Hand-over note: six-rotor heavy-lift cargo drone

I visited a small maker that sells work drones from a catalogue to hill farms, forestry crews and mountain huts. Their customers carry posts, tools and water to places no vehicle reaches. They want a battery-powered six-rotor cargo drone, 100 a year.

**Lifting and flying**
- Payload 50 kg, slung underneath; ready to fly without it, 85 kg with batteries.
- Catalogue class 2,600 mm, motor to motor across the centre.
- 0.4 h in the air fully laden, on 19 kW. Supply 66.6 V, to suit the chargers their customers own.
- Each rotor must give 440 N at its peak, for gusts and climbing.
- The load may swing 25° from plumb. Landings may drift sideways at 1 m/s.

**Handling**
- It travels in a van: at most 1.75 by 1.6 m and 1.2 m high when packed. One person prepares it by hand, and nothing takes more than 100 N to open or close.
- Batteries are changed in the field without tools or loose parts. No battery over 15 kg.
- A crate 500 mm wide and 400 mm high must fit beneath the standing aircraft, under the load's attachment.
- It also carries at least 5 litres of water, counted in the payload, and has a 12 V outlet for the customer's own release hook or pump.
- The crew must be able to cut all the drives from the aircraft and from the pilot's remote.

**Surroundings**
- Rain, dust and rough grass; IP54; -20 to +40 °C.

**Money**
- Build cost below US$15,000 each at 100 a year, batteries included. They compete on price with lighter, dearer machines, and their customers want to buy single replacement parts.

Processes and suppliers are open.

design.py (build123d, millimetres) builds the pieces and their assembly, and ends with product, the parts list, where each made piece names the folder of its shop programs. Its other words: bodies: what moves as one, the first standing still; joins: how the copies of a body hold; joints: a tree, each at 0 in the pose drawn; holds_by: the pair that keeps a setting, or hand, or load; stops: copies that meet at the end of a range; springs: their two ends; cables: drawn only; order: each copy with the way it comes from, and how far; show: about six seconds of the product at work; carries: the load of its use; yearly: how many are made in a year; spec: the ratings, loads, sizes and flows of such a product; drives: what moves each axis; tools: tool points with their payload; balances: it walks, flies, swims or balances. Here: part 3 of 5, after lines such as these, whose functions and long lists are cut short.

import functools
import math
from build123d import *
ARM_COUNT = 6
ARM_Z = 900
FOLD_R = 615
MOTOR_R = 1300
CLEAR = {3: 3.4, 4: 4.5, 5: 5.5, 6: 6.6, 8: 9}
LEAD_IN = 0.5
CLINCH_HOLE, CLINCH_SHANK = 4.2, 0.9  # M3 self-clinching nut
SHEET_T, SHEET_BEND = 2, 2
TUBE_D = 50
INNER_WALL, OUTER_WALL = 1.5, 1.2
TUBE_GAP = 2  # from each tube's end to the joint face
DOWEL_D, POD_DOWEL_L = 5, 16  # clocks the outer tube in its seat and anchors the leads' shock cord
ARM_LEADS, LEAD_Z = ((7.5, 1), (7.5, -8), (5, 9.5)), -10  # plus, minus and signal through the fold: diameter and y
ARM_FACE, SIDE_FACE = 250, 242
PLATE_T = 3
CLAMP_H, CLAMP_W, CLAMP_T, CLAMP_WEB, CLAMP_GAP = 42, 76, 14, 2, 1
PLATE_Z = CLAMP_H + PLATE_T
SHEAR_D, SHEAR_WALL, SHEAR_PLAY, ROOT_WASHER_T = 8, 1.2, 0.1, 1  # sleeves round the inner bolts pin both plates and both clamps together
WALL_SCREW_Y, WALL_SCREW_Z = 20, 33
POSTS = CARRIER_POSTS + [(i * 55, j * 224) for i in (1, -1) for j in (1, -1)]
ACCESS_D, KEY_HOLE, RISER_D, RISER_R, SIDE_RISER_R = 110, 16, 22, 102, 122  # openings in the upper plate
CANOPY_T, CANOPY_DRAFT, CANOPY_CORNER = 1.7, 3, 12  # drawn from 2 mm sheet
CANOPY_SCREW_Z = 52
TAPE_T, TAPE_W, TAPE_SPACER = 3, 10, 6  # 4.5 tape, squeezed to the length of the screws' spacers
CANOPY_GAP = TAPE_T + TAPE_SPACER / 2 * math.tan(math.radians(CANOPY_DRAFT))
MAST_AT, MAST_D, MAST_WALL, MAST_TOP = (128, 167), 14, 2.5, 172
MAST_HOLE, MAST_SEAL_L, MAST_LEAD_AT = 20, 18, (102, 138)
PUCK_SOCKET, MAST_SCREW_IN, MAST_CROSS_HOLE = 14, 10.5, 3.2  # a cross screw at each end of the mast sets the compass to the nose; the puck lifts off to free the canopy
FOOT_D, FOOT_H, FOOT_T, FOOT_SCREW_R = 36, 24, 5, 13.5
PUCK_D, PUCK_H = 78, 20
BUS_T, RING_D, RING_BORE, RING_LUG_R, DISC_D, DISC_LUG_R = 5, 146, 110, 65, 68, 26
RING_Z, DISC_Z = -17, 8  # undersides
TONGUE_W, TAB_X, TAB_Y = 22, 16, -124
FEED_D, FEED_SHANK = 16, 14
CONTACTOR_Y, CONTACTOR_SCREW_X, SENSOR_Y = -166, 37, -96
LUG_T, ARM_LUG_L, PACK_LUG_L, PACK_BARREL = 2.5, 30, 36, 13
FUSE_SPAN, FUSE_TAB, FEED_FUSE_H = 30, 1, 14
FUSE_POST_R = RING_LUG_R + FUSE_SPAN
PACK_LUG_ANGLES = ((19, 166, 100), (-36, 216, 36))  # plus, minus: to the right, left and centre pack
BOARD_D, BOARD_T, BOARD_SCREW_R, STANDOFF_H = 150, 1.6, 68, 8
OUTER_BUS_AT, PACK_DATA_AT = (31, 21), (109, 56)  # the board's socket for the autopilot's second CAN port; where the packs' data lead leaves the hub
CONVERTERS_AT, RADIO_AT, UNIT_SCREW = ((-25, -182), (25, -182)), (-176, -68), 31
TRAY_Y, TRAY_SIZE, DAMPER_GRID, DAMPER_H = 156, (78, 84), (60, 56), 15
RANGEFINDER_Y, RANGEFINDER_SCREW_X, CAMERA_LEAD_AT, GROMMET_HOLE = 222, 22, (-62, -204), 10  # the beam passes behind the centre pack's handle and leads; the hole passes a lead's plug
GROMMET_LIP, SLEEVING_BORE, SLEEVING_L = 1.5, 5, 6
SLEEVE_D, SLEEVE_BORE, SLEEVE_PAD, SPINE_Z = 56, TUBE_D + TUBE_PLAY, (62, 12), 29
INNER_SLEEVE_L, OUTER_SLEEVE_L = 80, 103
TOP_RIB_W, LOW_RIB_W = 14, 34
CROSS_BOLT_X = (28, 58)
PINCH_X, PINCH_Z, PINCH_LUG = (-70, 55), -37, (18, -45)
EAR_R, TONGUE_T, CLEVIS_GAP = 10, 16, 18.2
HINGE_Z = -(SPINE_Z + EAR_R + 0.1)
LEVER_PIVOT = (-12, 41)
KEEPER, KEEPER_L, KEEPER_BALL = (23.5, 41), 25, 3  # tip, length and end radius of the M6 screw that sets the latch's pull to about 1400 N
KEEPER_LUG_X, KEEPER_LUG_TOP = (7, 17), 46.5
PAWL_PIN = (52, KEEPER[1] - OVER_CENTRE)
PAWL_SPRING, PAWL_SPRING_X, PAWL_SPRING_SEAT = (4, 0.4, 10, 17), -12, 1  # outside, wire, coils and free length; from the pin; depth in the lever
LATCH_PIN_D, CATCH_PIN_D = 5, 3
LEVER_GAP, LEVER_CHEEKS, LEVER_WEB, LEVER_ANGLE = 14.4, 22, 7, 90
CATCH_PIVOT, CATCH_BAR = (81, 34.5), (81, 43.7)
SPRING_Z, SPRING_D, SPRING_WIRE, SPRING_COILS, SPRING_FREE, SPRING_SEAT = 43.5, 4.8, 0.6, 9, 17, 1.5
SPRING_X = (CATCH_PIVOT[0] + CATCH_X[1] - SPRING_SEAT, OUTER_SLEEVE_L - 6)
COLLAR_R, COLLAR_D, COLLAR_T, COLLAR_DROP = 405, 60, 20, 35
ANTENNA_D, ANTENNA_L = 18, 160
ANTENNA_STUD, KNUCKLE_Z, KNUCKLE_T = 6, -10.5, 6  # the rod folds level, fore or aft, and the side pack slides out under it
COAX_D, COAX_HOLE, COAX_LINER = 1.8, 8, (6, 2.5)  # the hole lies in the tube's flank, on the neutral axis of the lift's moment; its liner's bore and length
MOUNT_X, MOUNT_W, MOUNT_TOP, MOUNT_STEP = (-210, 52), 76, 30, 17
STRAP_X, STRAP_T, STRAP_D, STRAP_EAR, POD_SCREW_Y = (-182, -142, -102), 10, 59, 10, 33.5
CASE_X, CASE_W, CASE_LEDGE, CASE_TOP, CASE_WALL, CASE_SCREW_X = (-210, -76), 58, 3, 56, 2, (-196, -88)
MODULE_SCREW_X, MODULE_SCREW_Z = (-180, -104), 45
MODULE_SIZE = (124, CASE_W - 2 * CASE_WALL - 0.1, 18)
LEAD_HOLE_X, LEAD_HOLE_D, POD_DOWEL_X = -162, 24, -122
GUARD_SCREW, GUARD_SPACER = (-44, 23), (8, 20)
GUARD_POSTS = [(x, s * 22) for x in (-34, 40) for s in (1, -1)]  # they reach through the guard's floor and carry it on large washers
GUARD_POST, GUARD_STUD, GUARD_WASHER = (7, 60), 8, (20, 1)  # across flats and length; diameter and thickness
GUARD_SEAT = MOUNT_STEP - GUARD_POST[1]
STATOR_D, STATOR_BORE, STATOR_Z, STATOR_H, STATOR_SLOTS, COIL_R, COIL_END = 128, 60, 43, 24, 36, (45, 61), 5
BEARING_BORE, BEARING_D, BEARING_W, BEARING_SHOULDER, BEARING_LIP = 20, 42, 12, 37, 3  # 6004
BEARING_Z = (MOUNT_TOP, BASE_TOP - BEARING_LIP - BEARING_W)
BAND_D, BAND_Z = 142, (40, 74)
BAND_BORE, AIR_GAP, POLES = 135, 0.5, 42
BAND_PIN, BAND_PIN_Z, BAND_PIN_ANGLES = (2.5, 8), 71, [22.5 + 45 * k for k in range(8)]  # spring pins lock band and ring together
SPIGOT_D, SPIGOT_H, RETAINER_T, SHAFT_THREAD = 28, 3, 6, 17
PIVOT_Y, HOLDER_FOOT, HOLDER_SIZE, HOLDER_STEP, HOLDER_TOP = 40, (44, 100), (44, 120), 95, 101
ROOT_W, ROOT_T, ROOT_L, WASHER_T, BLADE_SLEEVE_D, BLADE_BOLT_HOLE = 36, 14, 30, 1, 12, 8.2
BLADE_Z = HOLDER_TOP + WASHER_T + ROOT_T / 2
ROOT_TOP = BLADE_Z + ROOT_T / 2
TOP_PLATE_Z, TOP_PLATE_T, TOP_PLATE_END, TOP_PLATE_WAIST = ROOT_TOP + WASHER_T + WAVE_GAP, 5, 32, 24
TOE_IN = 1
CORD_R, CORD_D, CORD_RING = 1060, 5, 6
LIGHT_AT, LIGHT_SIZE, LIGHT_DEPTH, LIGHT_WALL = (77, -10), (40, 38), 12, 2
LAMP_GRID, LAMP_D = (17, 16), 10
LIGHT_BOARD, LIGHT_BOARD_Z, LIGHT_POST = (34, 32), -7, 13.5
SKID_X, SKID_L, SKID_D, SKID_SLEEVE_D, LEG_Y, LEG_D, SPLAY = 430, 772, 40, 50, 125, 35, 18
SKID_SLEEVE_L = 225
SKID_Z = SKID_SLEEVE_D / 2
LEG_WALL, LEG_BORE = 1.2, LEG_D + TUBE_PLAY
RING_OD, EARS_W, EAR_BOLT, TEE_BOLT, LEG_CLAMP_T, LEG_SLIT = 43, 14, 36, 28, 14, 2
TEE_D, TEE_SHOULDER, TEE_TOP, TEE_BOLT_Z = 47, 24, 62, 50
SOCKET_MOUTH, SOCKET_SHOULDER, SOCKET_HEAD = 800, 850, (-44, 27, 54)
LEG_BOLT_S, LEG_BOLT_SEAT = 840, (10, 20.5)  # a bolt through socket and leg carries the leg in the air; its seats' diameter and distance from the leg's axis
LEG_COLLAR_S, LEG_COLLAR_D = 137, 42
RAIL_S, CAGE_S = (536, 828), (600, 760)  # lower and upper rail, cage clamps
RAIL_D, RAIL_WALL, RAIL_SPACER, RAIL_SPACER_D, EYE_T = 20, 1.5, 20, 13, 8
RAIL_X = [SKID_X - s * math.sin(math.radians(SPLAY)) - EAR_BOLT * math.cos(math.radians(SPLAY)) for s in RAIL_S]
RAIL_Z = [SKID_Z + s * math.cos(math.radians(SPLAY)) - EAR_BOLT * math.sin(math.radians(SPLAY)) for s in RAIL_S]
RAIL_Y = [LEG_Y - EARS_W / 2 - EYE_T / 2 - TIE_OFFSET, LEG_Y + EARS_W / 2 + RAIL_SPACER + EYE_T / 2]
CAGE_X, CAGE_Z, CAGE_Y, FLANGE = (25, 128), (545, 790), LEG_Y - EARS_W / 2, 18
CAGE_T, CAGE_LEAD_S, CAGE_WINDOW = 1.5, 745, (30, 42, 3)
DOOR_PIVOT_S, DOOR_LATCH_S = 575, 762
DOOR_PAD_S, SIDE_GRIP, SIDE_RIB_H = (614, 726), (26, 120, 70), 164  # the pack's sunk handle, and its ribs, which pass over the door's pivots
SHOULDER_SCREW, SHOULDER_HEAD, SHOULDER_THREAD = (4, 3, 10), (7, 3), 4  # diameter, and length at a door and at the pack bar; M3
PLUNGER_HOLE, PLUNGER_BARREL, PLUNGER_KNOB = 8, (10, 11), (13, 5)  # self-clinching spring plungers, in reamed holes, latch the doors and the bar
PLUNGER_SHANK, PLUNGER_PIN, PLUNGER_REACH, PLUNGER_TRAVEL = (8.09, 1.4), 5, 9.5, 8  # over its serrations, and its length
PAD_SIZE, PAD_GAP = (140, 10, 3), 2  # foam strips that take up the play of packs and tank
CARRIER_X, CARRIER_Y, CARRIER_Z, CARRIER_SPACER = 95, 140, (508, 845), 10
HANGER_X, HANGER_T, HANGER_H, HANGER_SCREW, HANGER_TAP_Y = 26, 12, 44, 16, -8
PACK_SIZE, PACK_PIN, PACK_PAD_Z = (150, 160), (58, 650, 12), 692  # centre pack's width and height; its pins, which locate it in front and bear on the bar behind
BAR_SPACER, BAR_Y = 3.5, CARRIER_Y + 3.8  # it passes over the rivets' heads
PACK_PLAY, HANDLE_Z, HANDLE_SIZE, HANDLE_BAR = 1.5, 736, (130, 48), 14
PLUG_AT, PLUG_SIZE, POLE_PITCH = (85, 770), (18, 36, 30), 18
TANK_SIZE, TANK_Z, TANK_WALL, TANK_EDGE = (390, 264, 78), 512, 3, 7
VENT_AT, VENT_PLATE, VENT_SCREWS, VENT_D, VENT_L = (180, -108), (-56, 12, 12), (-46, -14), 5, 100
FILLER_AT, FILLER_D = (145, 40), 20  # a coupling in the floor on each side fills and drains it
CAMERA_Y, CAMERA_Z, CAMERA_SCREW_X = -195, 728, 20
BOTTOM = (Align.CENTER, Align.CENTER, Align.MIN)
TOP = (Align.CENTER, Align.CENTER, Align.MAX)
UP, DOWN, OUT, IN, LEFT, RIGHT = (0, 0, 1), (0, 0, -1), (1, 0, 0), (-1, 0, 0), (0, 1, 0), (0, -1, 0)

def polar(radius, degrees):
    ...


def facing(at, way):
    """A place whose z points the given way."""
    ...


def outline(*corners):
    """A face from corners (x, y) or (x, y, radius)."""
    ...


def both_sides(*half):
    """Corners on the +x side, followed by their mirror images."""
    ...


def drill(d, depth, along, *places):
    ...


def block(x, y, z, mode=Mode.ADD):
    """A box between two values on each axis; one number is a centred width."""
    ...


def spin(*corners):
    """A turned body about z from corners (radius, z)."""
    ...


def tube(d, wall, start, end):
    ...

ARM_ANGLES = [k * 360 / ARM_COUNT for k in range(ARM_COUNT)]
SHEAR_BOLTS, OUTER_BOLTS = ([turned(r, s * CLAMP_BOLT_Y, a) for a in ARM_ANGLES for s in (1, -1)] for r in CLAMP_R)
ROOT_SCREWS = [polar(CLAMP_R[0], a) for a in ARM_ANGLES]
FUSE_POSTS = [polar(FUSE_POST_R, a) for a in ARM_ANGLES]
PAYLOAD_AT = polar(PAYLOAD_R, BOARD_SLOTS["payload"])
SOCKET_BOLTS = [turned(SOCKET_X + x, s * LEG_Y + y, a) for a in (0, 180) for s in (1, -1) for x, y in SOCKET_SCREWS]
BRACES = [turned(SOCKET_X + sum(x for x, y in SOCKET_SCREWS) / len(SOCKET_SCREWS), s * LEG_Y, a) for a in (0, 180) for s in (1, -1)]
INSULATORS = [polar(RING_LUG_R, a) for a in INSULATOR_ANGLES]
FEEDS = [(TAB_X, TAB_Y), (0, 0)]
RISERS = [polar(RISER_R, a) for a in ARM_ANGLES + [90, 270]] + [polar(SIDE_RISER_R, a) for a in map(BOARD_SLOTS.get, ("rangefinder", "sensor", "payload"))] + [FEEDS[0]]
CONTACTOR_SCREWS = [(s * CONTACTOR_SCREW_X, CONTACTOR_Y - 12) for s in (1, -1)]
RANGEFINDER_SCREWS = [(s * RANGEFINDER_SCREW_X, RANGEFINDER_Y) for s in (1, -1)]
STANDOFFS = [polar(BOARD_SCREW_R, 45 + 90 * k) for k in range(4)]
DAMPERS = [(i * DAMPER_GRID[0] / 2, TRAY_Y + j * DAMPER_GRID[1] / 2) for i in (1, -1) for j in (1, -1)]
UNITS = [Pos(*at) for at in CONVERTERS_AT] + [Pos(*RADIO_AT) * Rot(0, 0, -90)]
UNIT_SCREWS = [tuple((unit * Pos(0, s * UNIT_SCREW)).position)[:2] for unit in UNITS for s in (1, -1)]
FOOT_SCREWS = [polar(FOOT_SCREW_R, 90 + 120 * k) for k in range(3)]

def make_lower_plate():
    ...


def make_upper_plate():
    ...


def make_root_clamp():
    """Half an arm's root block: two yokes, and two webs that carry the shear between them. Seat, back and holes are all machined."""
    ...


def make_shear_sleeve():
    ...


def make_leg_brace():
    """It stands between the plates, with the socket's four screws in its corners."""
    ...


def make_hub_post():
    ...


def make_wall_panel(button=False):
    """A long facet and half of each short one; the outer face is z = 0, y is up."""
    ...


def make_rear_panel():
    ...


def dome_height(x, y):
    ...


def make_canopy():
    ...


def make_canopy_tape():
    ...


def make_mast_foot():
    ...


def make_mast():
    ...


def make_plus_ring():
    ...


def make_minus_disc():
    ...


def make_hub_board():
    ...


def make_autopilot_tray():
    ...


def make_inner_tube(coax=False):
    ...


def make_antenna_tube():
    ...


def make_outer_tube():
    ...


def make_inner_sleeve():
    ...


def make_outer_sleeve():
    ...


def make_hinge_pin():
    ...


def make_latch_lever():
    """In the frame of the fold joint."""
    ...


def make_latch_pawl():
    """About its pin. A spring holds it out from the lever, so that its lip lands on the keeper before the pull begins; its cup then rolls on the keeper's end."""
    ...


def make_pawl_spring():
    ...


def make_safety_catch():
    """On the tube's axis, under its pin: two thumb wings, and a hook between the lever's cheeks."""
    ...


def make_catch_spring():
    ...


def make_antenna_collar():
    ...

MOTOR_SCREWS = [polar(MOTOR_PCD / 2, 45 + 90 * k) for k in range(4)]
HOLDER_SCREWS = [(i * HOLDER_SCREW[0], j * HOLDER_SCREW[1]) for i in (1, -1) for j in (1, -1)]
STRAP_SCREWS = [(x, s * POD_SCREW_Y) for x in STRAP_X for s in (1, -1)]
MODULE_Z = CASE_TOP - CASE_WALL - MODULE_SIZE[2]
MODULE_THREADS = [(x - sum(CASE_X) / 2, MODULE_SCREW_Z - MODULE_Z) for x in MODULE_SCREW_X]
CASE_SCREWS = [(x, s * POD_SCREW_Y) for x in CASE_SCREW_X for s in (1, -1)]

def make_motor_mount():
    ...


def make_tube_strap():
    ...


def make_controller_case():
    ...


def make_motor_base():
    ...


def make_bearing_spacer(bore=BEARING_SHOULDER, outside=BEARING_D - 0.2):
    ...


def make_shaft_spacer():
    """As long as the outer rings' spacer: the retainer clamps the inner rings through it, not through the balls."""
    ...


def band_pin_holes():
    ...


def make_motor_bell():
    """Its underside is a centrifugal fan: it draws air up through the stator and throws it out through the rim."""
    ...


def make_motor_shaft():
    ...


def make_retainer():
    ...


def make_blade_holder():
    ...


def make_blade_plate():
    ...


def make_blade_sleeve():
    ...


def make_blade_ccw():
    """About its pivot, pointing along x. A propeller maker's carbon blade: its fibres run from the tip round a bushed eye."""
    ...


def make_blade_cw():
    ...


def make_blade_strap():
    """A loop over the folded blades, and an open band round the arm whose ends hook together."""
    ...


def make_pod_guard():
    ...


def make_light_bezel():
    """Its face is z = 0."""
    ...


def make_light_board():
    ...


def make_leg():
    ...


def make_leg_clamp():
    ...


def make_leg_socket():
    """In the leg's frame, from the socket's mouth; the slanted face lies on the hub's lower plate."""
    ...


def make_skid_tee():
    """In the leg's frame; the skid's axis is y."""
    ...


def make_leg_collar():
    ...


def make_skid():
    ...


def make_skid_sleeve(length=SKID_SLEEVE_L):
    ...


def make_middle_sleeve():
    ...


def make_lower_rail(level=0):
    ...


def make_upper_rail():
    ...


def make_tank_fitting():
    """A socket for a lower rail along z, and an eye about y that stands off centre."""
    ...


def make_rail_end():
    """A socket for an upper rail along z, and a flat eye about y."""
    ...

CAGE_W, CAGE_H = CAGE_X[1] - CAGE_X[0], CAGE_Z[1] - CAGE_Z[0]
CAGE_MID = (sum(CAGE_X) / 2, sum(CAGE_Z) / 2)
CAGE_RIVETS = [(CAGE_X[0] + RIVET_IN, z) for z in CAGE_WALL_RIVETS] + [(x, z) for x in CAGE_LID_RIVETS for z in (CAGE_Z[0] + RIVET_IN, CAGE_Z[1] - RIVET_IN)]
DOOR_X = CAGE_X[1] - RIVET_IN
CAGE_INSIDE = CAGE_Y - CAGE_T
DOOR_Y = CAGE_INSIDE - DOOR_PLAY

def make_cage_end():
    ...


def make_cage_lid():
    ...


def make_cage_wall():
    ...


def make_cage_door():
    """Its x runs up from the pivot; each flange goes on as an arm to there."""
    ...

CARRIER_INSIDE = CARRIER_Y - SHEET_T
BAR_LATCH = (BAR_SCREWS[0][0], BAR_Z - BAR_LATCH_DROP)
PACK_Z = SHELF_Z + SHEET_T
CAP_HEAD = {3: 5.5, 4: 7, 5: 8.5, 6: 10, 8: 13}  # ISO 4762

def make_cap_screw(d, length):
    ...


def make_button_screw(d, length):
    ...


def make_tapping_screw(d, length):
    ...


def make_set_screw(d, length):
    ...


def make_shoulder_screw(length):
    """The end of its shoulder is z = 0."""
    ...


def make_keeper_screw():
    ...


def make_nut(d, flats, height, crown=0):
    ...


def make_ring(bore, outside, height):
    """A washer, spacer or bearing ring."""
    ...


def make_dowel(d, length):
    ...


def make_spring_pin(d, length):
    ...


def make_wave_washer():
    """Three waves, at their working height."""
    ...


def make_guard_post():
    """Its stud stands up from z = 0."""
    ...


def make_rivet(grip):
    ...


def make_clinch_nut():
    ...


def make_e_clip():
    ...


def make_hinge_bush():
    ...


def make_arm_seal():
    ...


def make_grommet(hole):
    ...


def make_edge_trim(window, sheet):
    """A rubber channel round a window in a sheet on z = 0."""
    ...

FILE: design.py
def make_lead_seal():
    """Shuts the inner tube at the fold and holds its leads; the tube squeezes its two ribs by a sixth."""
    rib_height, squeeze, length = 3, 0.5, 18
    crest = TUBE_D / 2 - INNER_WALL + squeeze
    with BuildPart() as seal:
        with Locations(facing((-TUBE_GAP, 0, 0), IN)):
            Cylinder(crest - rib_height, length, align=BOTTOM)
        with Locations(*[facing((-TUBE_GAP - x, 0, 0), IN) for x in (0, length - rib_height)]):
            Cylinder(crest, rib_height, align=BOTTOM)
        for d, y in ARM_LEADS:
            drill(d, length, IN, (-TUBE_GAP, y, LEAD_Z))
    return seal.part


def make_tube_bush():
    """The leads slide over its round lip as the arm folds."""
    r, grip = TUBE_D / 2 - 0.2, TUBE_D / 2 - OUTER_WALL + 0.5
    with BuildPart() as bush:
        spin((r - 4.5, -GROMMET_LIP, 3), (r, -GROMMET_LIP), (r, 0), (grip, 0), (grip, 9), (grip - 1, 10), (r - 4.5, 10))
    return bush.part


def make_terminal_boot(angles):
    """Pushed over a terminal's screw; the lugs leave through slots."""
    stack, grip = len(angles) * LUG_T, CAP_HEAD[8] / 2 - 0.3
    with BuildPart() as boot:
        spin((8.5, 0), (13, 0), (13, -stack - 10, 3), (0, -stack - 10), (0, -stack - 8), (grip, -stack - 8), (grip, -stack), (8.5, -stack))
        for k, a in enumerate(angles, 1):
            with Locations(Rot(0, 0, a)):
                block((0, 14), PACK_BARREL - 2.4, (-k * LUG_T, 0), Mode.SUBTRACT)
    return boot.part


def make_foam_pad():
    with BuildPart() as pad:
        Box(*PAD_SIZE, align=BOTTOM)
    return pad.part


def make_pillar(outside, height, d, depth):
    """A damper or an insulator, tapped at both ends."""
    with BuildPart() as pillar:
        Cylinder(outside / 2, height, align=BOTTOM)
        drill(d, depth, UP, (0, 0, 0))
        drill(d, depth, DOWN, (0, 0, height))
    return pillar.part


def make_skid_plug():
    r, grip = SKID_D / 2, SKID_D / 2 - LEG_WALL + 0.3
    with BuildPart() as plug:
        spin((0, 2), (r - 4, 2), (r - 3, 4), (r, 4), (r, 0), (grip, 0), (grip, -12), (grip - 1, -13), (r - 4.8, -13), (r - 4.8, 0), (0, 0))
    return plug.part


def make_cargo_eye():
    """DIN 580 M12."""
    with BuildPart() as eye:
        with Locations(Location((0, 0, 26), (90, 0, 0))):
            Torus(21, 6)
        block(30, 30, (-2, 1), Mode.SUBTRACT)
        spin((0, -20.5), (5, -20.5), (6, -19.5), (6, 0), (15, 0), (15, 4.5), (3.4, 10), (0, 10))
    return eye.part

# Bought units

def make_stator_stack():
    with BuildPart() as stack:
        with BuildSketch(Plane.XY.offset(STATOR_Z)):
            Circle(STATOR_D / 2)
            Circle(COIL_R[1], mode=Mode.SUBTRACT)
            with PolarLocations(STATOR_D / 2, STATOR_SLOTS, 180 / STATOR_SLOTS):
                Rectangle(8, 2, mode=Mode.SUBTRACT)
            with PolarLocations(sum(COIL_R) / 2, STATOR_SLOTS):
                Rectangle(COIL_R[1] - COIL_R[0] + 2, 3.6)
            Circle(COIL_R[0])
            Circle(STATOR_BORE / 2, mode=Mode.SUBTRACT)
        extrude(amount=STATOR_H)
    return stack.part


def make_stator_windings():
    (inner, outer), middle = COIL_R, STATOR_Z + STATOR_H / 2
    with BuildPart() as windings:
        with BuildSketch(Plane.XY.offset(middle)):
            Circle(outer - 0.1)
            Circle(inner + 0.1, mode=Mode.SUBTRACT)
            with PolarLocations(outer, STATOR_SLOTS, 180 / STATOR_SLOTS):
                Rectangle(2 * (outer - inner) - 4, 1, mode=Mode.SUBTRACT)
        extrude(amount=STATOR_H / 2 + COIL_END, both=True)
        with BuildSketch(Plane.XY.offset(middle)):
            with PolarLocations((inner + outer) / 2, STATOR_SLOTS):
                Rectangle(outer - inner + 2, 3.6)
        extrude(amount=STATOR_H / 2, both=True, mode=Mode.SUBTRACT)
    return windings.part


def make_rotor_band():
    with BuildPart() as band:
        tube(BAND_D, (BAND_D - BAND_BORE) / 2, *BAND_Z)
        band_pin_holes()
    return band.part


def make_rotor_magnets():
    with BuildPart() as magnets:
        with BuildSketch(Plane.XY.offset(STATOR_Z)):
            Circle(BAND_BORE / 2)
            Circle(STATOR_D / 2 + AIR_GAP, mode=Mode.SUBTRACT)
            with PolarLocations(STATOR_D / 2, POLES):
                Rectangle(5.5, 1.2, mode=Mode.SUBTRACT)
        extrude(amount=STATOR_H)
    return magnets.part


def cased_unit(length, width, height, radius=4):
    extrude(outline(*both_sides((length / 2, -width / 2, radius), (length / 2, width / 2, radius))), amount=height, dir=UP)


def make_speed_controller():
    with BuildPart() as module:
        cased_unit(*MODULE_SIZE, 6)
        for s in (1, -1):
            drill(3, 6, (0, -s, 0), *[(x, s * MODULE_SIZE[1] / 2, z) for x, z in MODULE_THREADS])
    return module.part


def make_light_lens():
    with BuildPart() as lens:
        cased_unit(29, 28, 1.2, 5)
        drill(6, 2, UP, (LIGHT_POST, 0, 0), (-LIGHT_POST, 0, 0))
        with GridLocations(*LAMP_GRID, 2, 2):
            Cylinder(LAMP_D / 2 - 0.6, 4, align=BOTTOM)
        fillet(lens.edges().group_by(Axis.Z)[-1], 2)
    return lens.part


def make_feed_through(height):
    with BuildPart() as feed:
        spin((0, -PLATE_T - FEED_SHANK), (FEED_D / 2, -PLATE_T - FEED_SHANK), (FEED_D / 2, 0), (13, 0), (13, height - 6), (9, height - 4), (9, height), (0, height))
        drill(8, 14, DOWN, (0, 0, height))
        drill(8, 14, UP, (0, 0, -PLATE_T - FEED_SHANK))
    return feed.part


def make_contactor():
    """In the hub's frame."""
    with BuildPart() as contactor:
        block(58, (CONTACTOR_Y - 26, CONTACTOR_Y + 26), (-CLAMP_H, 16))
        fillet(contactor.edges().filter_by(Axis.Z), 8)
        block(2 * CONTACTOR_SCREW_X + 14, (CONTACTOR_SCREWS[0][1] - 7, CONTACTOR_SCREWS[0][1] + 7), (-CLAMP_H, 4 - CLAMP_H))
        for s in (1, -1):
            block((s * TAB_X - 9, s * TAB_X + 9), (CONTACTOR_Y, TAB_Y + 9), (RING_Z - BUS_T, RING_Z))
        block((-TAB_X - 9, -TAB_X + 9), (CONTACTOR_Y, TAB_Y + 9), (RING_Z - 14, RING_Z))
        drill(8, 14, DOWN, (-TAB_X, TAB_Y, RING_Z))
        drill(CLEAR[8], BUS_T, DOWN, (TAB_X, TAB_Y, RING_Z))
        drill(CLEAR[5], 4, UP, *[(*at, -CLAMP_H) for at in CONTACTOR_SCREWS])
    return contactor.part


def make_current_sensor():
    with BuildPart() as sensor:
        block(36, 14, (-CLAMP_H, RING_Z + 14))
        block(TONGUE_W + 1, 14, (RING_Z - 0.5, RING_Z + BUS_T + 0.5), Mode.SUBTRACT)
    return sensor.part


def make_lug(d, width, barrel, length):
    with BuildPart() as lug:
        Cylinder(width / 2, LUG_T, align=BOTTOM)
        block((0, width), barrel - 3, (0, LUG_T))
        with Locations(facing((width - 2, 0, barrel / 2 + 0.05), OUT)):
            Cylinder(barrel / 2, length - width + 2, align=BOTTOM)
        drill(d + 0.4, LUG_T, UP, (0, 0, 0))
    return lug.part


def make_arm_fuse():
    with BuildPart() as fuse:
        block((-5.5, FUSE_SPAN + 5.5), 11, (0, FUSE_TAB))
        block((8, FUSE_SPAN - 8), 12, (0, 7))
        drill(CLEAR[5], FUSE_TAB, UP, (0, 0, 0), (FUSE_SPAN, 0, 0))
    return fuse.part


def make_feed_fuse():
    """Three fuses in a sealed block, whose tab lies under a terminal's screw."""
    with BuildPart() as fuse:
        block(16, (-8, 12), (0, FUSE_TAB))
        block(18, (11, 31), (0, FEED_FUSE_H))
        drill(8.4, FUSE_TAB, UP, (0, 0, 0))
    return fuse.part


def make_payload_socket():
    """Its flange is z = 0, and its cap looks toward +z."""
    with BuildPart() as socket:
        spin((0, -16), (5, -16), (5, -10), (FEED_D / 2, -10), (FEED_D / 2, 0), (10, 0), (10, 3), (8, 3), (8, 15, 2), (0, 15))
    return socket.part


def make_flanged_unit(height):
    """A converter or the radio: a case with a screw ear at each end."""
    with BuildPart() as unit:
        cased_unit(42, 2 * UNIT_SCREW - 10, height)
        cased_unit(16, 2 * UNIT_SCREW + 10, 2)
        drill(CLEAR[3], 2, UP, (0, UNIT_SCREW, 0), (0, -UNIT_SCREW, 0))
    return unit.part


def make_autopilot():
    with BuildPart() as autopilot:
        cased_unit(44, 80, 16)
        cased_unit(38, 38, 27)
    return autopilot.part


def make_rangefinder():
    with BuildPart() as finder:
        cased_unit(32, 22, 16)
        cased_unit(2 * RANGEFINDER_SCREW_X + 10, 12, 2)
        drill(CLEAR[3], 2, UP, *[(x, 0, 0) for x, y in RANGEFINDER_SCREWS])
        drill(11, 2, DOWN, (7, 0, 16), (-7, 0, 16))
        drill(9, 7, UP, (0, 0, 0))  # for its plug
    return finder.part


def make_satellite_puck():
    """Its socket slips over the mast; its plug lies in the socket's floor."""
    r, bore, hub = PUCK_D / 2, MAST_D / 2 + 0.05, MAST_D / 2 + 2.5
    with BuildPart() as puck:
        spin((bore, -PUCK_SOCKET), (hub, -PUCK_SOCKET), (hub, -6, 2), (r, -4, 5), (r, PUCK_H - 9, 5), (r / 2, PUCK_H - 6, 40), (0, PUCK_H - 6), (0, 0), (bore, 0))
        drill(MAST_CROSS_HOLE, hub + 1, LEFT, (0, 0, -MAST_SCREW_IN))
    return puck.part


def make_antenna_knuckle():
    r = ANTENNA_D / 2
    with BuildPart() as knuckle:
        spin((0, ANTENNA_STUD), (6, ANTENNA_STUD), (6, 0), (r, 0), (r, -1), (0, -1))
        with BuildSketch(Plane.YZ):
            add(outline((-7, -1), (-7, KNUCKLE_Z - 7, 6.9), (7, KNUCKLE_Z - 7, 6.9), (7, -1)))
        extrude(amount=KNUCKLE_T / 2, both=True)
        with Locations((0, 0, KNUCKLE_Z)):
            Cylinder(2.5, ANTENNA_D - 2, rotation=(0, 90, 0))
    return knuckle.part


def make_antenna():
    r = ANTENNA_D / 2
    with BuildPart() as antenna:
        spin((0, KNUCKLE_Z + r), (r, KNUCKLE_Z + r, r - 0.1), (r, -ANTENNA_L, 5), (0, -ANTENNA_L))
        block(KNUCKLE_T + 0.2, 2 * ANTENNA_D, (KNUCKLE_Z - 8, 0), Mode.SUBTRACT)
        drill(5.1, ANTENNA_D + 2, OUT, (-r - 1, 0, KNUCKLE_Z))
    return antenna.part


def make_camera():
    """Hangs from z = 0 and looks along -y."""
    drop = CAMERA_Z - CAMERA_PLATE_Z
    with BuildPart() as camera:
        block(56, 36, (-8, 0))
        fillet(camera.edges().filter_by(Axis.Z), 6)
        Cylinder(14, 20, align=TOP)
        block(68, 20, (-22, -16))
        for s in (1, -1):
            block((s * 28, s * 34), 20, (drop, -16))
        with Locations((0, 0, drop)):
            Cylinder(15, 70, rotation=(0, 90, 0))
            Cylinder(22, 46, rotation=(0, 90, 0))
            Cylinder(14, 34, rotation=(90, 0, 0), align=BOTTOM)
        drill(20, 3, LEFT, (0, -34, drop))
        drill(4, 7, DOWN, (CAMERA_SCREW_X, 0, 0), (-CAMERA_SCREW_X, 0, 0))
    return camera.part


def make_plunger_body():
    """It stands on the sheet at z = 0."""
    (d, height), (shank, grip), bore = PLUNGER_BARREL, PLUNGER_SHANK, PLUNGER_PIN / 2 + 0.05
    with BuildPart() as body:
        spin((bore, -grip), (shank / 2, -grip), (shank / 2, 0), (d / 2, 0), (d / 2, height), (bore, height), (bore, height - 1), (bore + 1, height - 1),
             (bore + 1, 0), (bore, 0))
    return body.part


def make_plunger_pin():
    """Shot; its collar ends the pull."""
    r, height, (knob, thick) = PLUNGER_PIN / 2, PLUNGER_BARREL[1], PLUNGER_KNOB
    collar = height - 1 - PLUNGER_TRAVEL
    with BuildPart() as pin:
        spin((0, -PLUNGER_REACH), (r - LEAD_IN, -PLUNGER_REACH), (r, LEAD_IN - PLUNGER_REACH), (r, collar - 1), (r + 1, collar - 1), (r + 1, collar), (r, collar),
             (r, height), (knob / 2, height, 0.5), (knob / 2, height + thick, 2), (0, height + thick))
    return pin.part


def make_stop_button():
    with BuildPart() as button:
        spin((0, -30), (7, -30), (7, -9.5), (8, -9.5), (8, 0), (10, 0), (10, 5), (6.5, 5), (6.5, 13), (15, 13, 1.5), (15, 27, 7), (0, 27))
    return button.part


def make_side_pack():
    """Its leads leave from a well in the inner face; a handle is sunk in the outer one."""
    half, (depth, width, height) = (CAGE_W - 2 * CAGE_T - PAD_GAP) / 2, SIDE_GRIP
    with BuildPart() as pack:
        Box(2 * half, 2 * CAGE_INSIDE - 28, CAGE_H - 2 * CAGE_T - PAD_GAP)
        fillet(pack.edges(), 4)
        Box(CAGE_W - 2 * FLANGE - 8, 2 * CAGE_INSIDE - 1, SIDE_RIB_H)
        block((half - depth, half), width, height, Mode.SUBTRACT)
        block((half - 8, half), width, HANDLE_BAR)
        lead_s = CAGE_LEAD_S - CAGE_MID[1]
        for s in (1, -1):
            block((-half, 3 - half), (s * (PLUG_AT[0] - 26), s * CAGE_Y), (lead_s - 20, lead_s + 22), Mode.SUBTRACT)
    return pack.part


def make_centre_pack():
    with BuildPart() as pack:
        block(PACK_SIZE[0], (PAD_GAP - CARRIER_INSIDE, CARRIER_Y - PAD_GAP), (0, PACK_SIZE[1]))
        fillet(pack.edges().filter_by(Axis.Y), 5)
        with Locations(*[facing((s * PACK_PIN[0], BAR_Y, PACK_PIN[1] - PACK_Z), RIGHT) for s in (1, -1)]):
            Cylinder(PACK_PIN[2] / 2, BAR_Y + CARRIER_Y + 2, align=BOTTOM)
        chamfer(pack.edges().group_by(Axis.Y)[-1], 2)  # the bar rides up on them
        with BuildSketch(Plane.XY.offset(HANDLE_Z - PACK_Z)):
            with Locations((0, CARRIER_Y - PAD_GAP)):
                RectangleRounded(HANDLE_SIZE[0], 2 * HANDLE_SIZE[1], 18)
                RectangleRounded(HANDLE_SIZE[0] - 24, 2 * HANDLE_SIZE[1] - 24, 6, mode=Mode.SUBTRACT)
        extrude(amount=HANDLE_BAR / 2, both=True)
    return pack.part


def make_pack_socket():
    """Its mouth is z = 0; it is screwed on at x = 0."""
    thick, width, height = PLUG_SIZE
    with BuildPart() as socket:
        block((0, thick), width, (0, height))
        fillet(socket.edges().filter_by(Axis.Z), 2)
        block((2, thick - 2), width - 4, (0, 12), Mode.SUBTRACT)
        drill(4, 8, OUT, *[(0, s * 12, height - 8) for s in (1, -1)])
    return socket.part


def make_pack_plug():
    thick, width, height = PLUG_SIZE
    with BuildPart() as plug:
        block((1, thick - 1), width - 2, (-height, 0))
        fillet(plug.edges().filter_by(Axis.Z), 4)
        block((2, thick - 2), width - 4, (0, 11))
    return plug.part


def make_tank_coupling():
    with BuildPart() as coupling:
        spin((6, -TANK_WALL), (FILLER_D / 2, -TANK_WALL), (FILLER_D / 2, 0), (16, 0), (16, 4), (12, 4), (12, 8), (14, 8), (14, 22, 2), (0, 22), (0, 10), (6, 10))
    return coupling.part


# Places

HUB = Pos(0, 0, ARM_Z)
ARMS = [HUB * Rot(0, 0, a) for a in ARM_ANGLES]
FOLDS = [arm * Pos(FOLD_R, 0, 0) for arm in ARMS]
PODS = [arm * Pos(MOTOR_R, 0, 0) for arm in ARMS]
WALLS = [arm * Rot(0, 0, 30) * Plane(origin=(SIDE_FACE, 0, 0), x_dir=RIGHT, z_dir=IN).location for arm in ARMS]
LIGHTS = [pod * Plane(origin=(LIGHT_AT[0], 0, LIGHT_AT[1]), x_dir=LEFT, z_dir=OUT).location for pod in PODS]
PIVOTS = [Pos(0, s * PIVOT_Y, 0) * Rot(0, 0, 180 + s * TOE_IN) for s in (-1, 1)]
SIDES = [Rot(0, 0, 0), Rot(0, 0, 180)]
CAGES = [side * Pos(SKID_X, 0, SKID_Z) * Rot(0, -SPLAY, 0) for side in SIDES]
LEGS = [(cage * Pos(0, s * LEG_Y, 0), s) for cage in CAGES for s in (1, -1)]
SKIDS = [side * Pos(SKID_X, 0, SKID_Z) * Rot(-90, 0, 0) for side in SIDES]
PLUGS = [side * Pos(CARRIER_X, s * PLUG_AT[0], PLUG_AT[1] - PLUG_SIZE[2] / 2) for side, s in ((SIDES[0], -1), (SIDES[1], 1), (SIDES[0], 1))]
FEED_TOPS = (RING_Z - BUS_T, DISC_Z)
FEED_FOOT = -PLATE_Z - FEED_SHANK
PACK_LUGS = [HUB * Pos(*at, FEED_FOOT - k * LUG_T) * Rot(0, 0, a) * Rot(180, 0, 0) for at, angles in zip(FEEDS, PACK_LUG_ANGLES) for k, a in enumerate(angles)]
ARM_LUGS = [arm * Pos(r, 0, z + BUS_T) for r, z in ((FUSE_POST_R, RING_Z + FUSE_TAB), (DISC_LUG_R, DISC_Z)) for arm in ARMS]
ANTENNAS = [arm * Pos(COLLAR_R, 0, -COLLAR_DROP) for arm in ARMS[::3]]
DOORS = [cage * Plane(origin=(CAGE_X[1], 0, DOOR_PIVOT_S), x_dir=UP, z_dir=IN).location for cage in CAGES]
BOARD_Z = PLATE_Z + STANDOFF_H
TRAY_Z = PLATE_Z + DAMPER_H
CAMERA_PLATE_Z = RAIL_Z[1] - HANGER_H / 2 - PLATE_T
TANK_TOP = TANK_Z + TANK_SIZE[2]
VENTS = [Pos(VENT_AT[0], VENT_AT[1], TANK_TOP), Pos(-VENT_AT[0], VENT_AT[1], TANK_TOP) * Rot(0, 0, 180)]
EAR = EARS_W / 2
EYE = EAR + RAIL_SPACER


def across(x, y, z):
    """A fastener on a face at y, looking away from y = 0."""
    return facing((x, y, z), (0, math.copysign(1, y), 0))


def pin_at(xz, length):
    return facing((xz[0], -length / 2, xz[1]), LEFT)


def each(places, piece):
    return [place * piece for place in places]


def within(frames, *places):
    return [frame * place for frame in frames for place in places]


def on_hub(points, z, way=UP):
    return [HUB * facing((*at, z), way) for at in points]


PLUNGERS = within(CAGES, *[across(DOOR_X, s * CAGE_Y, DOOR_LATCH_S) for s in (1, -1)]) + [across(BAR_LATCH[0], BAR_Y + PLATE_T, BAR_LATCH[1])]
BAND_PINS = [facing((*polar(BAND_D / 2, a), BAND_PIN_Z), (*polar(1, a), 0)) for a in BAND_PIN_ANGLES]


if __name__ == "__main__":
    m5_nut = make_nut(5, 8, 4.7, 1.5)
    assembly = Compound(children=[
        HUB * Pos(0, 0, -PLATE_Z) * make_lower_plate(),  # Lower plate-1
        HUB * Pos(0, 0, CLAMP_H) * make_upper_plate(),  # Upper plate-1
        *each(within(ARMS, Rot(180, 0, 0), Rot(0, 0, 0)), make_root_clamp()),  # Root clamp
        *each(on_hub(ROOT_SCREWS, -PLATE_Z, DOWN), make_cap_screw(5, 25)),  # Root screw
        *each(on_hub(SHEAR_BOLTS, 0), make_shear_sleeve()),  # Shear sleeve
        *each(on_hub(SHEAR_BOLTS, -PLATE_Z, DOWN) + on_hub(SHEAR_BOLTS, PLATE_Z), make_ring(5.3, 10, ROOT_WASHER_T)),  # Root washer
        *each(on_hub(SHEAR_BOLTS, -PLATE_Z - ROOT_WASHER_T, DOWN) + on_hub(OUTER_BOLTS, -PLATE_Z, DOWN), make_cap_screw(5, 100)),  # Root bolt
        *each(on_hub(SHEAR_BOLTS, PLATE_Z + ROOT_WASHER_T) + on_hub(OUTER_BOLTS, PLATE_Z), m5_nut),  # Root nut
        *each(on_hub(POSTS, 0), make_hub_post()),  # Hub post
        *each(on_hub(BRACES, 0), make_leg_brace()),  # Leg brace
        *each(on_hub(POSTS[4:], -PLATE_Z, DOWN) + on_hub(POSTS, PLATE_Z), make_cap_screw(5, 12)),  # Post screw
        *each(WALLS[:1] + WALLS[2:], make_wall_panel()),  # Wall panel
        WALLS[1] * make_rear_panel(),  # Rear panel-1
        *each(within(ARMS, *[facing((ARM_FACE, i * WALL_SCREW_Y, j * WALL_SCREW_Z), OUT) for i in (1, -1) for j in (1, -1)]), make_button_screw(4, 10)),  # Wall screw
        *each(within(ARMS, facing((ARM_FACE, 0, 0), OUT)), make_arm_seal()),  # Arm seal
        HUB * make_canopy_tape(),  # Canopy tape-1
        HUB * make_canopy(),  # Canopy-1
        *each(within(WALLS, Pos(0, CANOPY_SCREW_Z, SHEET_T)), make_clinch_nut()),  # Canopy nut
        *each(within(WALLS, Pos(0, CANOPY_SCREW_Z, -TAPE_T)), make_ring(3.2, TAPE_SPACER, TAPE_T)),  # Canopy spacer
        *each(within(WALLS, facing((0, CANOPY_SCREW_Z, -CANOPY_GAP - CANOPY_T - 0.15), DOWN)), make_button_screw(3, 10)),  # Canopy screw
        HUB * Pos(*MAST_AT, PLATE_Z) * make_mast_foot(),  # Mast foot-1
        *each(within([Pos(*MAST_AT)], *on_hub(FOOT_SCREWS, PLATE_Z + FOOT_T)), make_cap_screw(3, 8)),  # Foot screw
        HUB * Pos(*MAST_AT, PLATE_Z + FOOT_T) * make_mast(),  # Mast-1
        HUB * Pos(*MAST_AT, round(dome_height(*MAST_AT)) - MAST_SEAL_L / 2) * make_ring(MAST_D - 0.5, MAST_HOLE + 1, MAST_SEAL_L),  # Mast seal-1
        HUB * Pos(*MAST_AT, MAST_TOP) * make_satellite_puck(),  # Satellite antenna-1
        *each([HUB * across(MAST_AT[0], MAST_AT[1] + MAST_D / 2 + 2.5, z) for z in (PLATE_Z + FOOT_T + MAST_SCREW_IN, MAST_TOP - MAST_SCREW_IN)],
              make_button_screw(3, 5)),  # Mast screw

        HUB * Pos(*FEEDS[0], -CLAMP_H) * make_feed_through(FEED_TOPS[0] + CLAMP_H),  # Plus feed-through terminal-1
        HUB * Pos(*FEEDS[1], -CLAMP_H) * make_feed_through(FEED_TOPS[1] + CLAMP_H),  # Minus feed-through terminal-1
        *each(on_hub(FEEDS, -PLATE_Z, DOWN), make_nut(FEED_D, 24, 8)),  # Feed nut
        HUB * make_contactor(),  # Contactor-1
        *each(on_hub(CONTACTOR_SCREWS, 4 - CLAMP_H), make_cap_screw(5, 16)),  # Contactor screw
        *each(on_hub(CONTACTOR_SCREWS, -PLATE_Z, DOWN), m5_nut),  # Contactor nut
        *each(on_hub(INSULATORS, -CLAMP_H), make_pillar(16, RING_Z + CLAMP_H, 5, 10)),  # Insulator
        *each(on_hub(INSULATORS, -PLATE_Z, DOWN) + on_hub(INSULATORS, RING_Z + BUS_T), make_cap_screw(5, 10)),  # Insulator screw
        HUB * Pos(0, 0, RING_Z) * make_plus_ring(),  # Plus busbar-1
        HUB * Pos(0, 0, DISC_Z) * make_minus_disc(),  # Minus busbar-1
        HUB * Pos(-TAB_X, SENSOR_Y, 0) * make_current_sensor(),  # Current sensor-1
        HUB * Pos(*FEEDS[0], RING_Z) * make_feed_fuse(),  # Feed fuse-1
        *each(on_hub(FEEDS[:1], RING_Z + FUSE_TAB) + on_hub([(-TAB_X, TAB_Y)], RING_Z + BUS_T) + on_hub(FEEDS[1:], DISC_Z + BUS_T)
              + on_hub(FEEDS, FEED_FOOT - 3 * LUG_T, DOWN), make_cap_screw(8, 16)),  # Terminal screw
        *each(ARM_LUGS, make_lug(5, 12, 9, ARM_LUG_L)),  # Arm lug
        *each(within(ARM_LUGS[ARM_COUNT:], Pos(0, 0, LUG_T)), make_cap_screw(5, 8)),  # Lug screw
        *each(on_hub(FUSE_POSTS, -CLAMP_H), make_pillar(14, RING_Z + BUS_T + CLAMP_H, 5, 10)),  # Fuse post
        *each(on_hub(FUSE_POSTS, -PLATE_Z, DOWN) + within(ARM_LUGS[:ARM_COUNT], Pos(0, 0, LUG_T)), make_cap_screw(5, 10)),  # Fuse post screw
        *each(within(ARMS, Pos(RING_LUG_R, 0, RING_Z + BUS_T)), make_arm_fuse()),  # Arm fuse
        *each(within(ARMS, Pos(RING_LUG_R, 0, RING_Z + BUS_T + FUSE_TAB)), make_cap_screw(5, 6)),  # Fuse screw
        HUB * facing((*PAYLOAD_AT, -PLATE_Z), DOWN) * make_payload_socket(),  # Payload socket-1
        HUB * Pos(*PAYLOAD_AT, -CLAMP_H) * make_ring(FEED_D, 20, 4),  # Payload socket nut-1
        *each(PACK_LUGS, make_lug(8, 16, PACK_BARREL, PACK_LUG_L)),  # Pack lug
        HUB * Pos(*FEEDS[0], FEED_FOOT) * make_terminal_boot(PACK_LUG_ANGLES[0]),  # Plus terminal boot-1
        HUB * Pos(*FEEDS[1], FEED_FOOT) * make_terminal_boot(PACK_LUG_ANGLES[1]),  # Minus terminal boot-1
        *each(on_hub(STANDOFFS, PLATE_Z), make_nut(3, 5.5, STANDOFF_H)),  # Standoff
        HUB * Pos(0, 0, BOARD_Z) * make_hub_board(),  # Hub board-1
        *each(on_hub(STANDOFFS, CLAMP_H, DOWN), make_cap_screw(3, 6)),  # Standoff screw
        *each(on_hub(STANDOFFS, BOARD_Z + BOARD_T), make_cap_screw(3, 5)),  # Board screw
        *each(within([HUB * Pos(0, 0, PLATE_Z)], *UNITS[:2]), make_flanged_unit(20)),  # Converter
        HUB * Pos(0, 0, PLATE_Z) * UNITS[2] * make_flanged_unit(16),  # Radio-1
        *each(on_hub(UNIT_SCREWS, PLATE_Z + 2) + on_hub(RANGEFINDER_SCREWS, -PLATE_Z - 2, DOWN), make_button_screw(3, 5)),  # Unit screw
        *each(on_hub(DAMPERS, PLATE_Z), make_pillar(12, DAMPER_H, 3, 5)),  # Damper
        HUB * Pos(0, TRAY_Y, TRAY_Z) * make_autopilot_tray(),  # Autopilot tray-1
        *each(on_hub(DAMPERS, CLAMP_H, DOWN) + on_hub(DAMPERS, TRAY_Z + SHEET_T), make_button_screw(3, 6)),  # Damper screw
        HUB * Pos(0, TRAY_Y, TRAY_Z + SHEET_T) * make_autopilot(),  # Autopilot-1
        HUB * Pos(0, RANGEFINDER_Y, -PLATE_Z) * Rot(180, 0, 0) * make_rangefinder(),  # Rangefinder-1
        *each(on_hub([CAMERA_LEAD_AT, MAST_LEAD_AT], CLAMP_H), make_grommet(GROMMET_HOLE)),  # Grommet
        *each(on_hub(RISERS, CLAMP_H), make_grommet(RISER_D)),  # Deck grommet
        *each(on_hub([MAST_AT], CLAMP_H) + on_hub([(0, RANGEFINDER_Y), CAMERA_LEAD_AT, PACK_DATA_AT], -PLATE_Z),
              make_ring(SLEEVING_BORE, GROMMET_HOLE + 0.3, SLEEVING_L)),  # Cable sleeve
        WALLS[1] * Rot(180, 0, 0) * make_stop_button(),  # Stop button-1
        WALLS[1] * Pos(0, 0, SHEET_T) * make_ring(16, 20, 4),  # Stop button nut-1

        *each(ARMS[1:3] + ARMS[4:], make_inner_tube()),  # Inner tube
        *each(ARMS[::3], make_antenna_tube()),  # Antenna tube
        *each(within(ARMS[::3], facing((COLLAR_R, 0.4 - TUBE_D / 2, 0), LEFT)), make_ring(COAX_LINER[0], COAX_HOLE + 0.3, COAX_LINER[1])),  # Coax liner
        *each(within(ARMS[::3], Pos(COLLAR_R, 0, 0)), make_antenna_collar()),  # Antenna collar
        *each(within(ARMS[::3], across(COLLAR_R, 7, COLLAR_D / 2 + 4.5)), make_cap_screw(4, 14)),  # Collar screw
        *each(ANTENNAS, make_antenna_knuckle()),  # Antenna knuckle
        *each(ANTENNAS, make_antenna()),  # Radio antenna
        *each(FOLDS, make_inner_sleeve()),  # Inner sleeve
        *each(FOLDS, make_outer_sleeve()),  # Outer sleeve
        *each(ARMS, make_outer_tube()),  # Outer tube
        *each(FOLDS, make_lead_seal()),  # Lead seal
        *each(within(FOLDS, facing((TUBE_GAP, 0, 0), OUT)), make_tube_bush()),  # Tube bush
        *each(within(FOLDS, *[across(s * x, SLEEVE_PAD[0] / 2, 0) for s in (-1, 1) for x in CROSS_BOLT_X]), make_cap_screw(4, 65)),  # Cross bolt
        *each(within(FOLDS, *[across(x, LOW_RIB_W / 2, PINCH_Z) for x in PINCH_X]), make_cap_screw(5, 30)),  # Pinch screw
        *each(within(FOLDS, *[across(0, s * TONGUE_T / 2, HINGE_Z) for s in (1, -1)]), make_hinge_bush()),  # Hinge bush
        *each(within(FOLDS, across(0, LOW_RIB_W / 2, HINGE_Z)), make_hinge_pin()),  # Hinge pin
        *each(within(FOLDS, Pos(0, -LOW_RIB_W / 2 - 0.25, HINGE_Z) * Rot(90, 0, 90)), make_e_clip()),  # Hinge clip
        *each(FOLDS, make_latch_lever()),  # Latch lever
        *each(within(FOLDS, Pos(PAWL_PIN[0], 0, PAWL_PIN[1])), make_latch_pawl()),  # Latch pawl
        *each(within(FOLDS, Pos(PAWL_PIN[0] + PAWL_SPRING_X, 0, PAWL_PIN[1])), make_pawl_spring()),  # Pawl spring
        *each(within(FOLDS, pin_at(LEVER_PIVOT, LEVER_CHEEKS), pin_at(PAWL_PIN, LEVER_CHEEKS)), make_dowel(LATCH_PIN_D, LEVER_CHEEKS)),  # Latch pin

        *each(within(FOLDS, pin_at(CATCH_BAR, LEVER_CHEEKS), pin_at(CATCH_PIVOT, LEVER_CHEEKS)), make_dowel(CATCH_PIN_D, LEVER_CHEEKS)),  # Catch pin
        *each(within(FOLDS, Pos(CATCH_PIVOT[0], 0, 0)), make_safety_catch()),  # Safety catch
        *each(within(FOLDS, facing((SPRING_X[0], 0, SPRING_Z), OUT)), make_catch_spring()),  # Catch spring
        *each(within(FOLDS, facing((OUTER_SLEEVE_L, 0, SPRING_Z), OUT)), make_set_screw(6, 6)),  # Spring screw
        *each(within(FOLDS, facing((KEEPER[0] - KEEPER_L, 0, KEEPER[1]), IN)), make_keeper_screw()),  # Keeper screw
        *each(within(FOLDS, facing((KEEPER_LUG_X[0], 0, KEEPER[1]), IN)), make_nut(6, 10, 3)),  # Keeper nut

        *each(PODS, make_motor_mount()),  # Motor mount
        *each(within(PODS, Pos(POD_DOWEL_X, 0, MOUNT_TOP - POD_DOWEL_L)), make_dowel(DOWEL_D, POD_DOWEL_L)),  # Pod dowel
        *each(within(PODS, facing((LEAD_HOLE_X, 0, MOUNT_TOP), DOWN)), make_ring(LEAD_HOLE_D - 3, LEAD_HOLE_D + 0.5, 12)),  # Lead liner
        *each(within(PODS, *[Pos(x, 0, 0) for x in STRAP_X]), make_tube_strap()),  # Tube strap
        *each(within(PODS, *[facing((*at, -STRAP_EAR), DOWN) for at in STRAP_SCREWS]), make_cap_screw(4, 20)),  # Strap screw
        *each(PODS, make_controller_case()),  # Controller case
        *each(within(PODS, Pos(sum(CASE_X) / 2, 0, MODULE_Z)), make_speed_controller()),  # Speed controller
        *each(within(PODS, *[across(x, s * CASE_W / 2, MODULE_SCREW_Z) for s in (1, -1) for x in MODULE_SCREW_X]), make_button_screw(3, 6)),  # Module screw
        *each(within(PODS, *[Pos(*at, MOUNT_TOP + CASE_LEDGE) for at in CASE_SCREWS]), make_cap_screw(4, 10)),  # Case screw
        *each(PODS, make_motor_base()),  # Motor base
        *each(within(PODS, *[facing((*at, MOUNT_STEP), DOWN) for at in MOTOR_SCREWS]), make_cap_screw(6, 25)),  # Motor screw
        *each(PODS, make_stator_stack()),  # Motor stator
        *each(PODS, make_stator_windings()),  # Motor windings
        *each(within(PODS, *[Pos(0, 0, z) for z in BEARING_Z]), make_ring(27.2, BEARING_D, BEARING_W)),  # Bearing outer ring
        *each(within(PODS, *[Pos(0, 0, z) for z in BEARING_Z]), make_ring(BEARING_BORE, 27, BEARING_W)),  # Bearing inner ring
        *each(within(PODS, Pos(0, 0, BEARING_Z[0] + BEARING_W)), make_bearing_spacer()),  # Bearing spacer
        *each(within(PODS, Pos(0, 0, BEARING_Z[0] + BEARING_W)), make_shaft_spacer()),  # Shaft spacer
        *each(PODS, make_rotor_band()),  # Motor rotor
        *each(PODS, make_rotor_magnets()),  # Motor magnets
        *each(PODS, make_motor_bell()),  # Motor bell
        *each(within(PODS, *BAND_PINS), make_spring_pin(*BAND_PIN)),  # Band pin
        *each(PODS, make_motor_shaft()),  # Motor shaft
        *each(within(PODS, facing((0, 0, MOUNT_TOP), DOWN)), make_retainer()),  # Retainer
        *each(within(PODS, facing((0, 0, MOUNT_TOP - RETAINER_T), DOWN)), make_cap_screw(8, 20)),  # Retainer screw
        *each(PODS, make_blade_holder()),  # Blade holder
        *each(within(PODS, *[Pos(*at, HOLDER_TOP) for at in HOLDER_SCREWS]), make_cap_screw(6, 25)),  # Holder screw
        *each(within(within(PODS, *PIVOTS), Pos(0, 0, HOLDER_TOP)), make_blade_sleeve()),  # Blade sleeve
        *each(within(within(PODS, *PIVOTS), Pos(0, 0, HOLDER_TOP), Pos(0, 0, ROOT_TOP)), make_ring(BLADE_SLEEVE_D, 30, WASHER_T)),  # Friction washer
        *each(within(within(PODS, *PIVOTS), Pos(0, 0, ROOT_TOP + WASHER_T)), make_wave_washer()),  # Wave washer
        *each(within(within(PODS[::2], *PIVOTS), Pos(0, 0, BLADE_Z)), make_blade_ccw()),  # Blade CCW
        *each(within(within(PODS[1::2], *PIVOTS), Pos(0, 0, BLADE_Z)), make_blade_cw()),  # Blade CW
        *each(within(PODS, Pos(0, 0, TOP_PLATE_Z)), make_blade_plate()),  # Blade plate
        *each(within(within(PODS, *PIVOTS), Pos(0, 0, TOP_PLATE_Z + TOP_PLATE_T)), make_ring(8.4, 16, 1.6)),  # Blade washer
        *each(within(within(PODS, *PIVOTS), Pos(0, 0, TOP_PLATE_Z + TOP_PLATE_T + 1.6)), make_cap_screw(8, 35)),  # Blade bolt
        *each([arm * Pos(CORD_R, 0, 0) * SIDES[k % 2] for k, arm in enumerate(ARMS)], make_blade_strap()),  # Blade strap
        *each(PODS, make_pod_guard()),  # Pod guard
        *each(within(PODS, *[across(GUARD_SCREW[0], s * MOUNT_W / 2, GUARD_SCREW[1]) for s in (1, -1)]), make_ring(4.3, *GUARD_SPACER)),  # Guard spacer
        *each(within(PODS, *[across(GUARD_SCREW[0], s * (MOUNT_W / 2 + GUARD_SPACER[1]), GUARD_SCREW[1]) for s in (1, -1)]), make_button_screw(4, 30)),  # Guard screw
        *each(within(PODS, *[Pos(*at, MOUNT_STEP) for at in GUARD_POSTS]), make_guard_post()),  # Guard post
        *each(within(PODS, *[facing((*at, GUARD_SEAT), DOWN) for at in GUARD_POSTS]), make_ring(4.3, *GUARD_WASHER)),  # Guard washer
        *each(within(PODS, *[facing((*at, GUARD_SEAT - GUARD_WASHER[1]), DOWN) for at in GUARD_POSTS]), make_button_screw(4, 8)),  # Guard floor screw
        *each(LIGHTS, make_light_bezel()),  # Light bezel
        *each(within(LIGHTS, Pos(0, 0, -LIGHT_WALL - 1.2)), make_light_lens()),  # Light lens
        *each(within(LIGHTS, Pos(0, 0, LIGHT_BOARD_Z - BOARD_T)), make_light_board()),  # Light board
        *each(within(LIGHTS, *[facing((s * LIGHT_POST, 0, LIGHT_BOARD_Z - BOARD_T), DOWN) for s in (1, -1)]), make_tapping_screw(2.2, 6.5)),  # Light screw

        *each([leg * Pos(0, 0, SOCKET_MOUTH) for leg, s in LEGS], make_leg_socket()),  # Leg socket
        *each(on_hub(SOCKET_BOLTS, PLATE_Z), make_cap_screw(5, 100)),  # Socket screw
        *each([leg * across(0, s * LEG_BOLT_SEAT[1], LEG_BOLT_S) for leg, s in LEGS], make_cap_screw(5, 50)),  # Leg bolt
        *each([leg * across(0, -s * LEG_BOLT_SEAT[1], LEG_BOLT_S) for leg, s in LEGS], m5_nut),  # Leg nut
        *each([leg for leg, s in LEGS], make_leg()),  # Leg
        *each([leg for leg, s in LEGS], make_skid_tee()),  # Skid tee
        *each([leg * across(TEE_BOLT, s * EAR, TEE_BOLT_Z) for leg, s in LEGS], make_cap_screw(5, 25)),  # Tee bolt
        *each([leg * across(TEE_BOLT, -s * EAR, TEE_BOLT_Z) for leg, s in LEGS], m5_nut),  # Tee nut
        *each([leg * Pos(0, 0, LEG_COLLAR_S) * Rot(0, 0, 90 - 90 * s) for leg, s in LEGS], make_leg_collar()),  # Leg collar
        *each([leg * across(0, s * (LEG_D / 2 + 4), LEG_COLLAR_S) for leg, s in LEGS], make_button_screw(3, 4)),  # Leg collar screw
        *each(SKIDS, make_skid()),  # Skid
        *each(SKIDS, make_middle_sleeve()),  # Middle sleeve
        *each(within(SKIDS, *[Pos(0, 0, s * ((SKID_L - SKID_SLEEVE_L) / 2)) for s in (1, -1)]), make_skid_sleeve()),  # Skid sleeve
        *each(within(SKIDS, facing((0, 0, SKID_L / 2), UP), facing((0, 0, -SKID_L / 2), DOWN)), make_skid_plug()),  # Skid plug
        *each(within([leg for leg, s in LEGS], Pos(0, 0, RAIL_S[0]) * SIDES[1], *[Pos(0, 0, s) for s in CAGE_S]), make_leg_clamp()),  # Leg clamp
        *each([Pos(0, s * RAIL_Y[0], RAIL_Z[0]) * Rot(0, 90, 0) for s in (-1, 1)], make_lower_rail()),  # Lower rail
        *each([Pos(0, s * RAIL_Y[1], RAIL_Z[1]) * Rot(0, 90, 0) for s in (-1, 1)], make_upper_rail()),  # Upper rail
        *each(within(SIDES, *[Pos(RAIL_X[0], s * RAIL_Y[0], RAIL_Z[0]) * Rot(0, 90, 0) * Rot(0, 0, 90 - 90 * s) for s in (1, -1)]), make_tank_fitting()),  # Tank fitting
        *each(within(SIDES, *[Pos(RAIL_X[1], s * RAIL_Y[1], RAIL_Z[1]) * Rot(0, 90, 0) for s in (1, -1)]), make_rail_end()),  # Rail end
        *each([leg * across(-EAR_BOLT, s * EAR, RAIL_S[1]) for leg, s in LEGS], make_ring(5.3, RAIL_SPACER_D, RAIL_SPACER)),  # Rail spacer
        *each([leg * across(-EAR_BOLT, s * EAR, RAIL_S[0]) for leg, s in LEGS], make_cap_screw(5, 30)),  # Tie bolt
        *each([leg * across(-EAR_BOLT, s * (EYE + EYE_T), RAIL_S[1]) for leg, s in LEGS], make_cap_screw(5, 50)),  # Rail bolt
        *each([leg * across(-EAR_BOLT, -s * y, z) for y, z in zip((EAR + EYE_T, EAR), RAIL_S) for leg, s in LEGS], m5_nut),  # Rail nut

        *each(within(CAGES, Plane.XZ.offset(-CAGE_Y).location, Plane.XZ.offset(CAGE_INSIDE).location), make_cage_end()),  # Cage end
        *each(within(CAGES, Pos(CAGE_MID[0], 0, CAGE_Z[0]), Pos(CAGE_MID[0], 0, CAGE_Z[1]) * Rot(180, 0, 0)), make_cage_lid()),  # Cage lid
        *each(within(CAGES, Plane(origin=(CAGE_X[0], 0, CAGE_MID[1]), x_dir=UP, z_dir=OUT).location), make_cage_wall()),  # Cage wall
        *each(DOORS, make_cage_door()),  # Cage door
        *each(within(CAGES, *[across(x, s * CAGE_Y, z) for s in (1, -1) for x, z in CAGE_RIVETS]), make_rivet(2 * CAGE_T)),  # Cage rivet
        *each(within(CAGES, *[facing((DOOR_X, s * (DOOR_Y - CAGE_T), DOOR_PIVOT_S), (0, -s, 0)) for s in (1, -1)]), make_clinch_nut()),  # Door nut
        *each(within(CAGES, *[across(DOOR_X, s * (DOOR_Y - CAGE_T + CLINCH_SHANK), DOOR_PIVOT_S) for s in (1, -1)]), make_shoulder_screw(SHOULDER_SCREW[1])),  # Door screw
        *each(PLUNGERS, make_plunger_body()),  # Plunger body
        *each(PLUNGERS, make_plunger_pin()),  # Plunger pin
        *each([leg * across(EAR_BOLT, s * EAR, z) for leg, s in LEGS for z in CAGE_S], make_cap_screw(5, 25)),  # Cage bolt
        *each([leg * across(EAR_BOLT, -s * (EAR + 2 * CAGE_T), z) for leg, s in LEGS for z in CAGE_S], m5_nut),  # Cage nut
        *each(within(CAGES, Pos(CAGE_MID[0] - PAD_GAP / 2, 0, CAGE_MID[1] - PAD_GAP / 2)), make_side_pack()),  # Side battery
        *each([cage * Plane(origin=(CAGE_X[0], s * PLUG_AT[0], CAGE_LEAD_S), x_dir=UP, z_dir=OUT).location for cage, s in zip(CAGES, (-1, 1))],
              make_edge_trim(CAGE_WINDOW, CAGE_T)),  # Cage trim
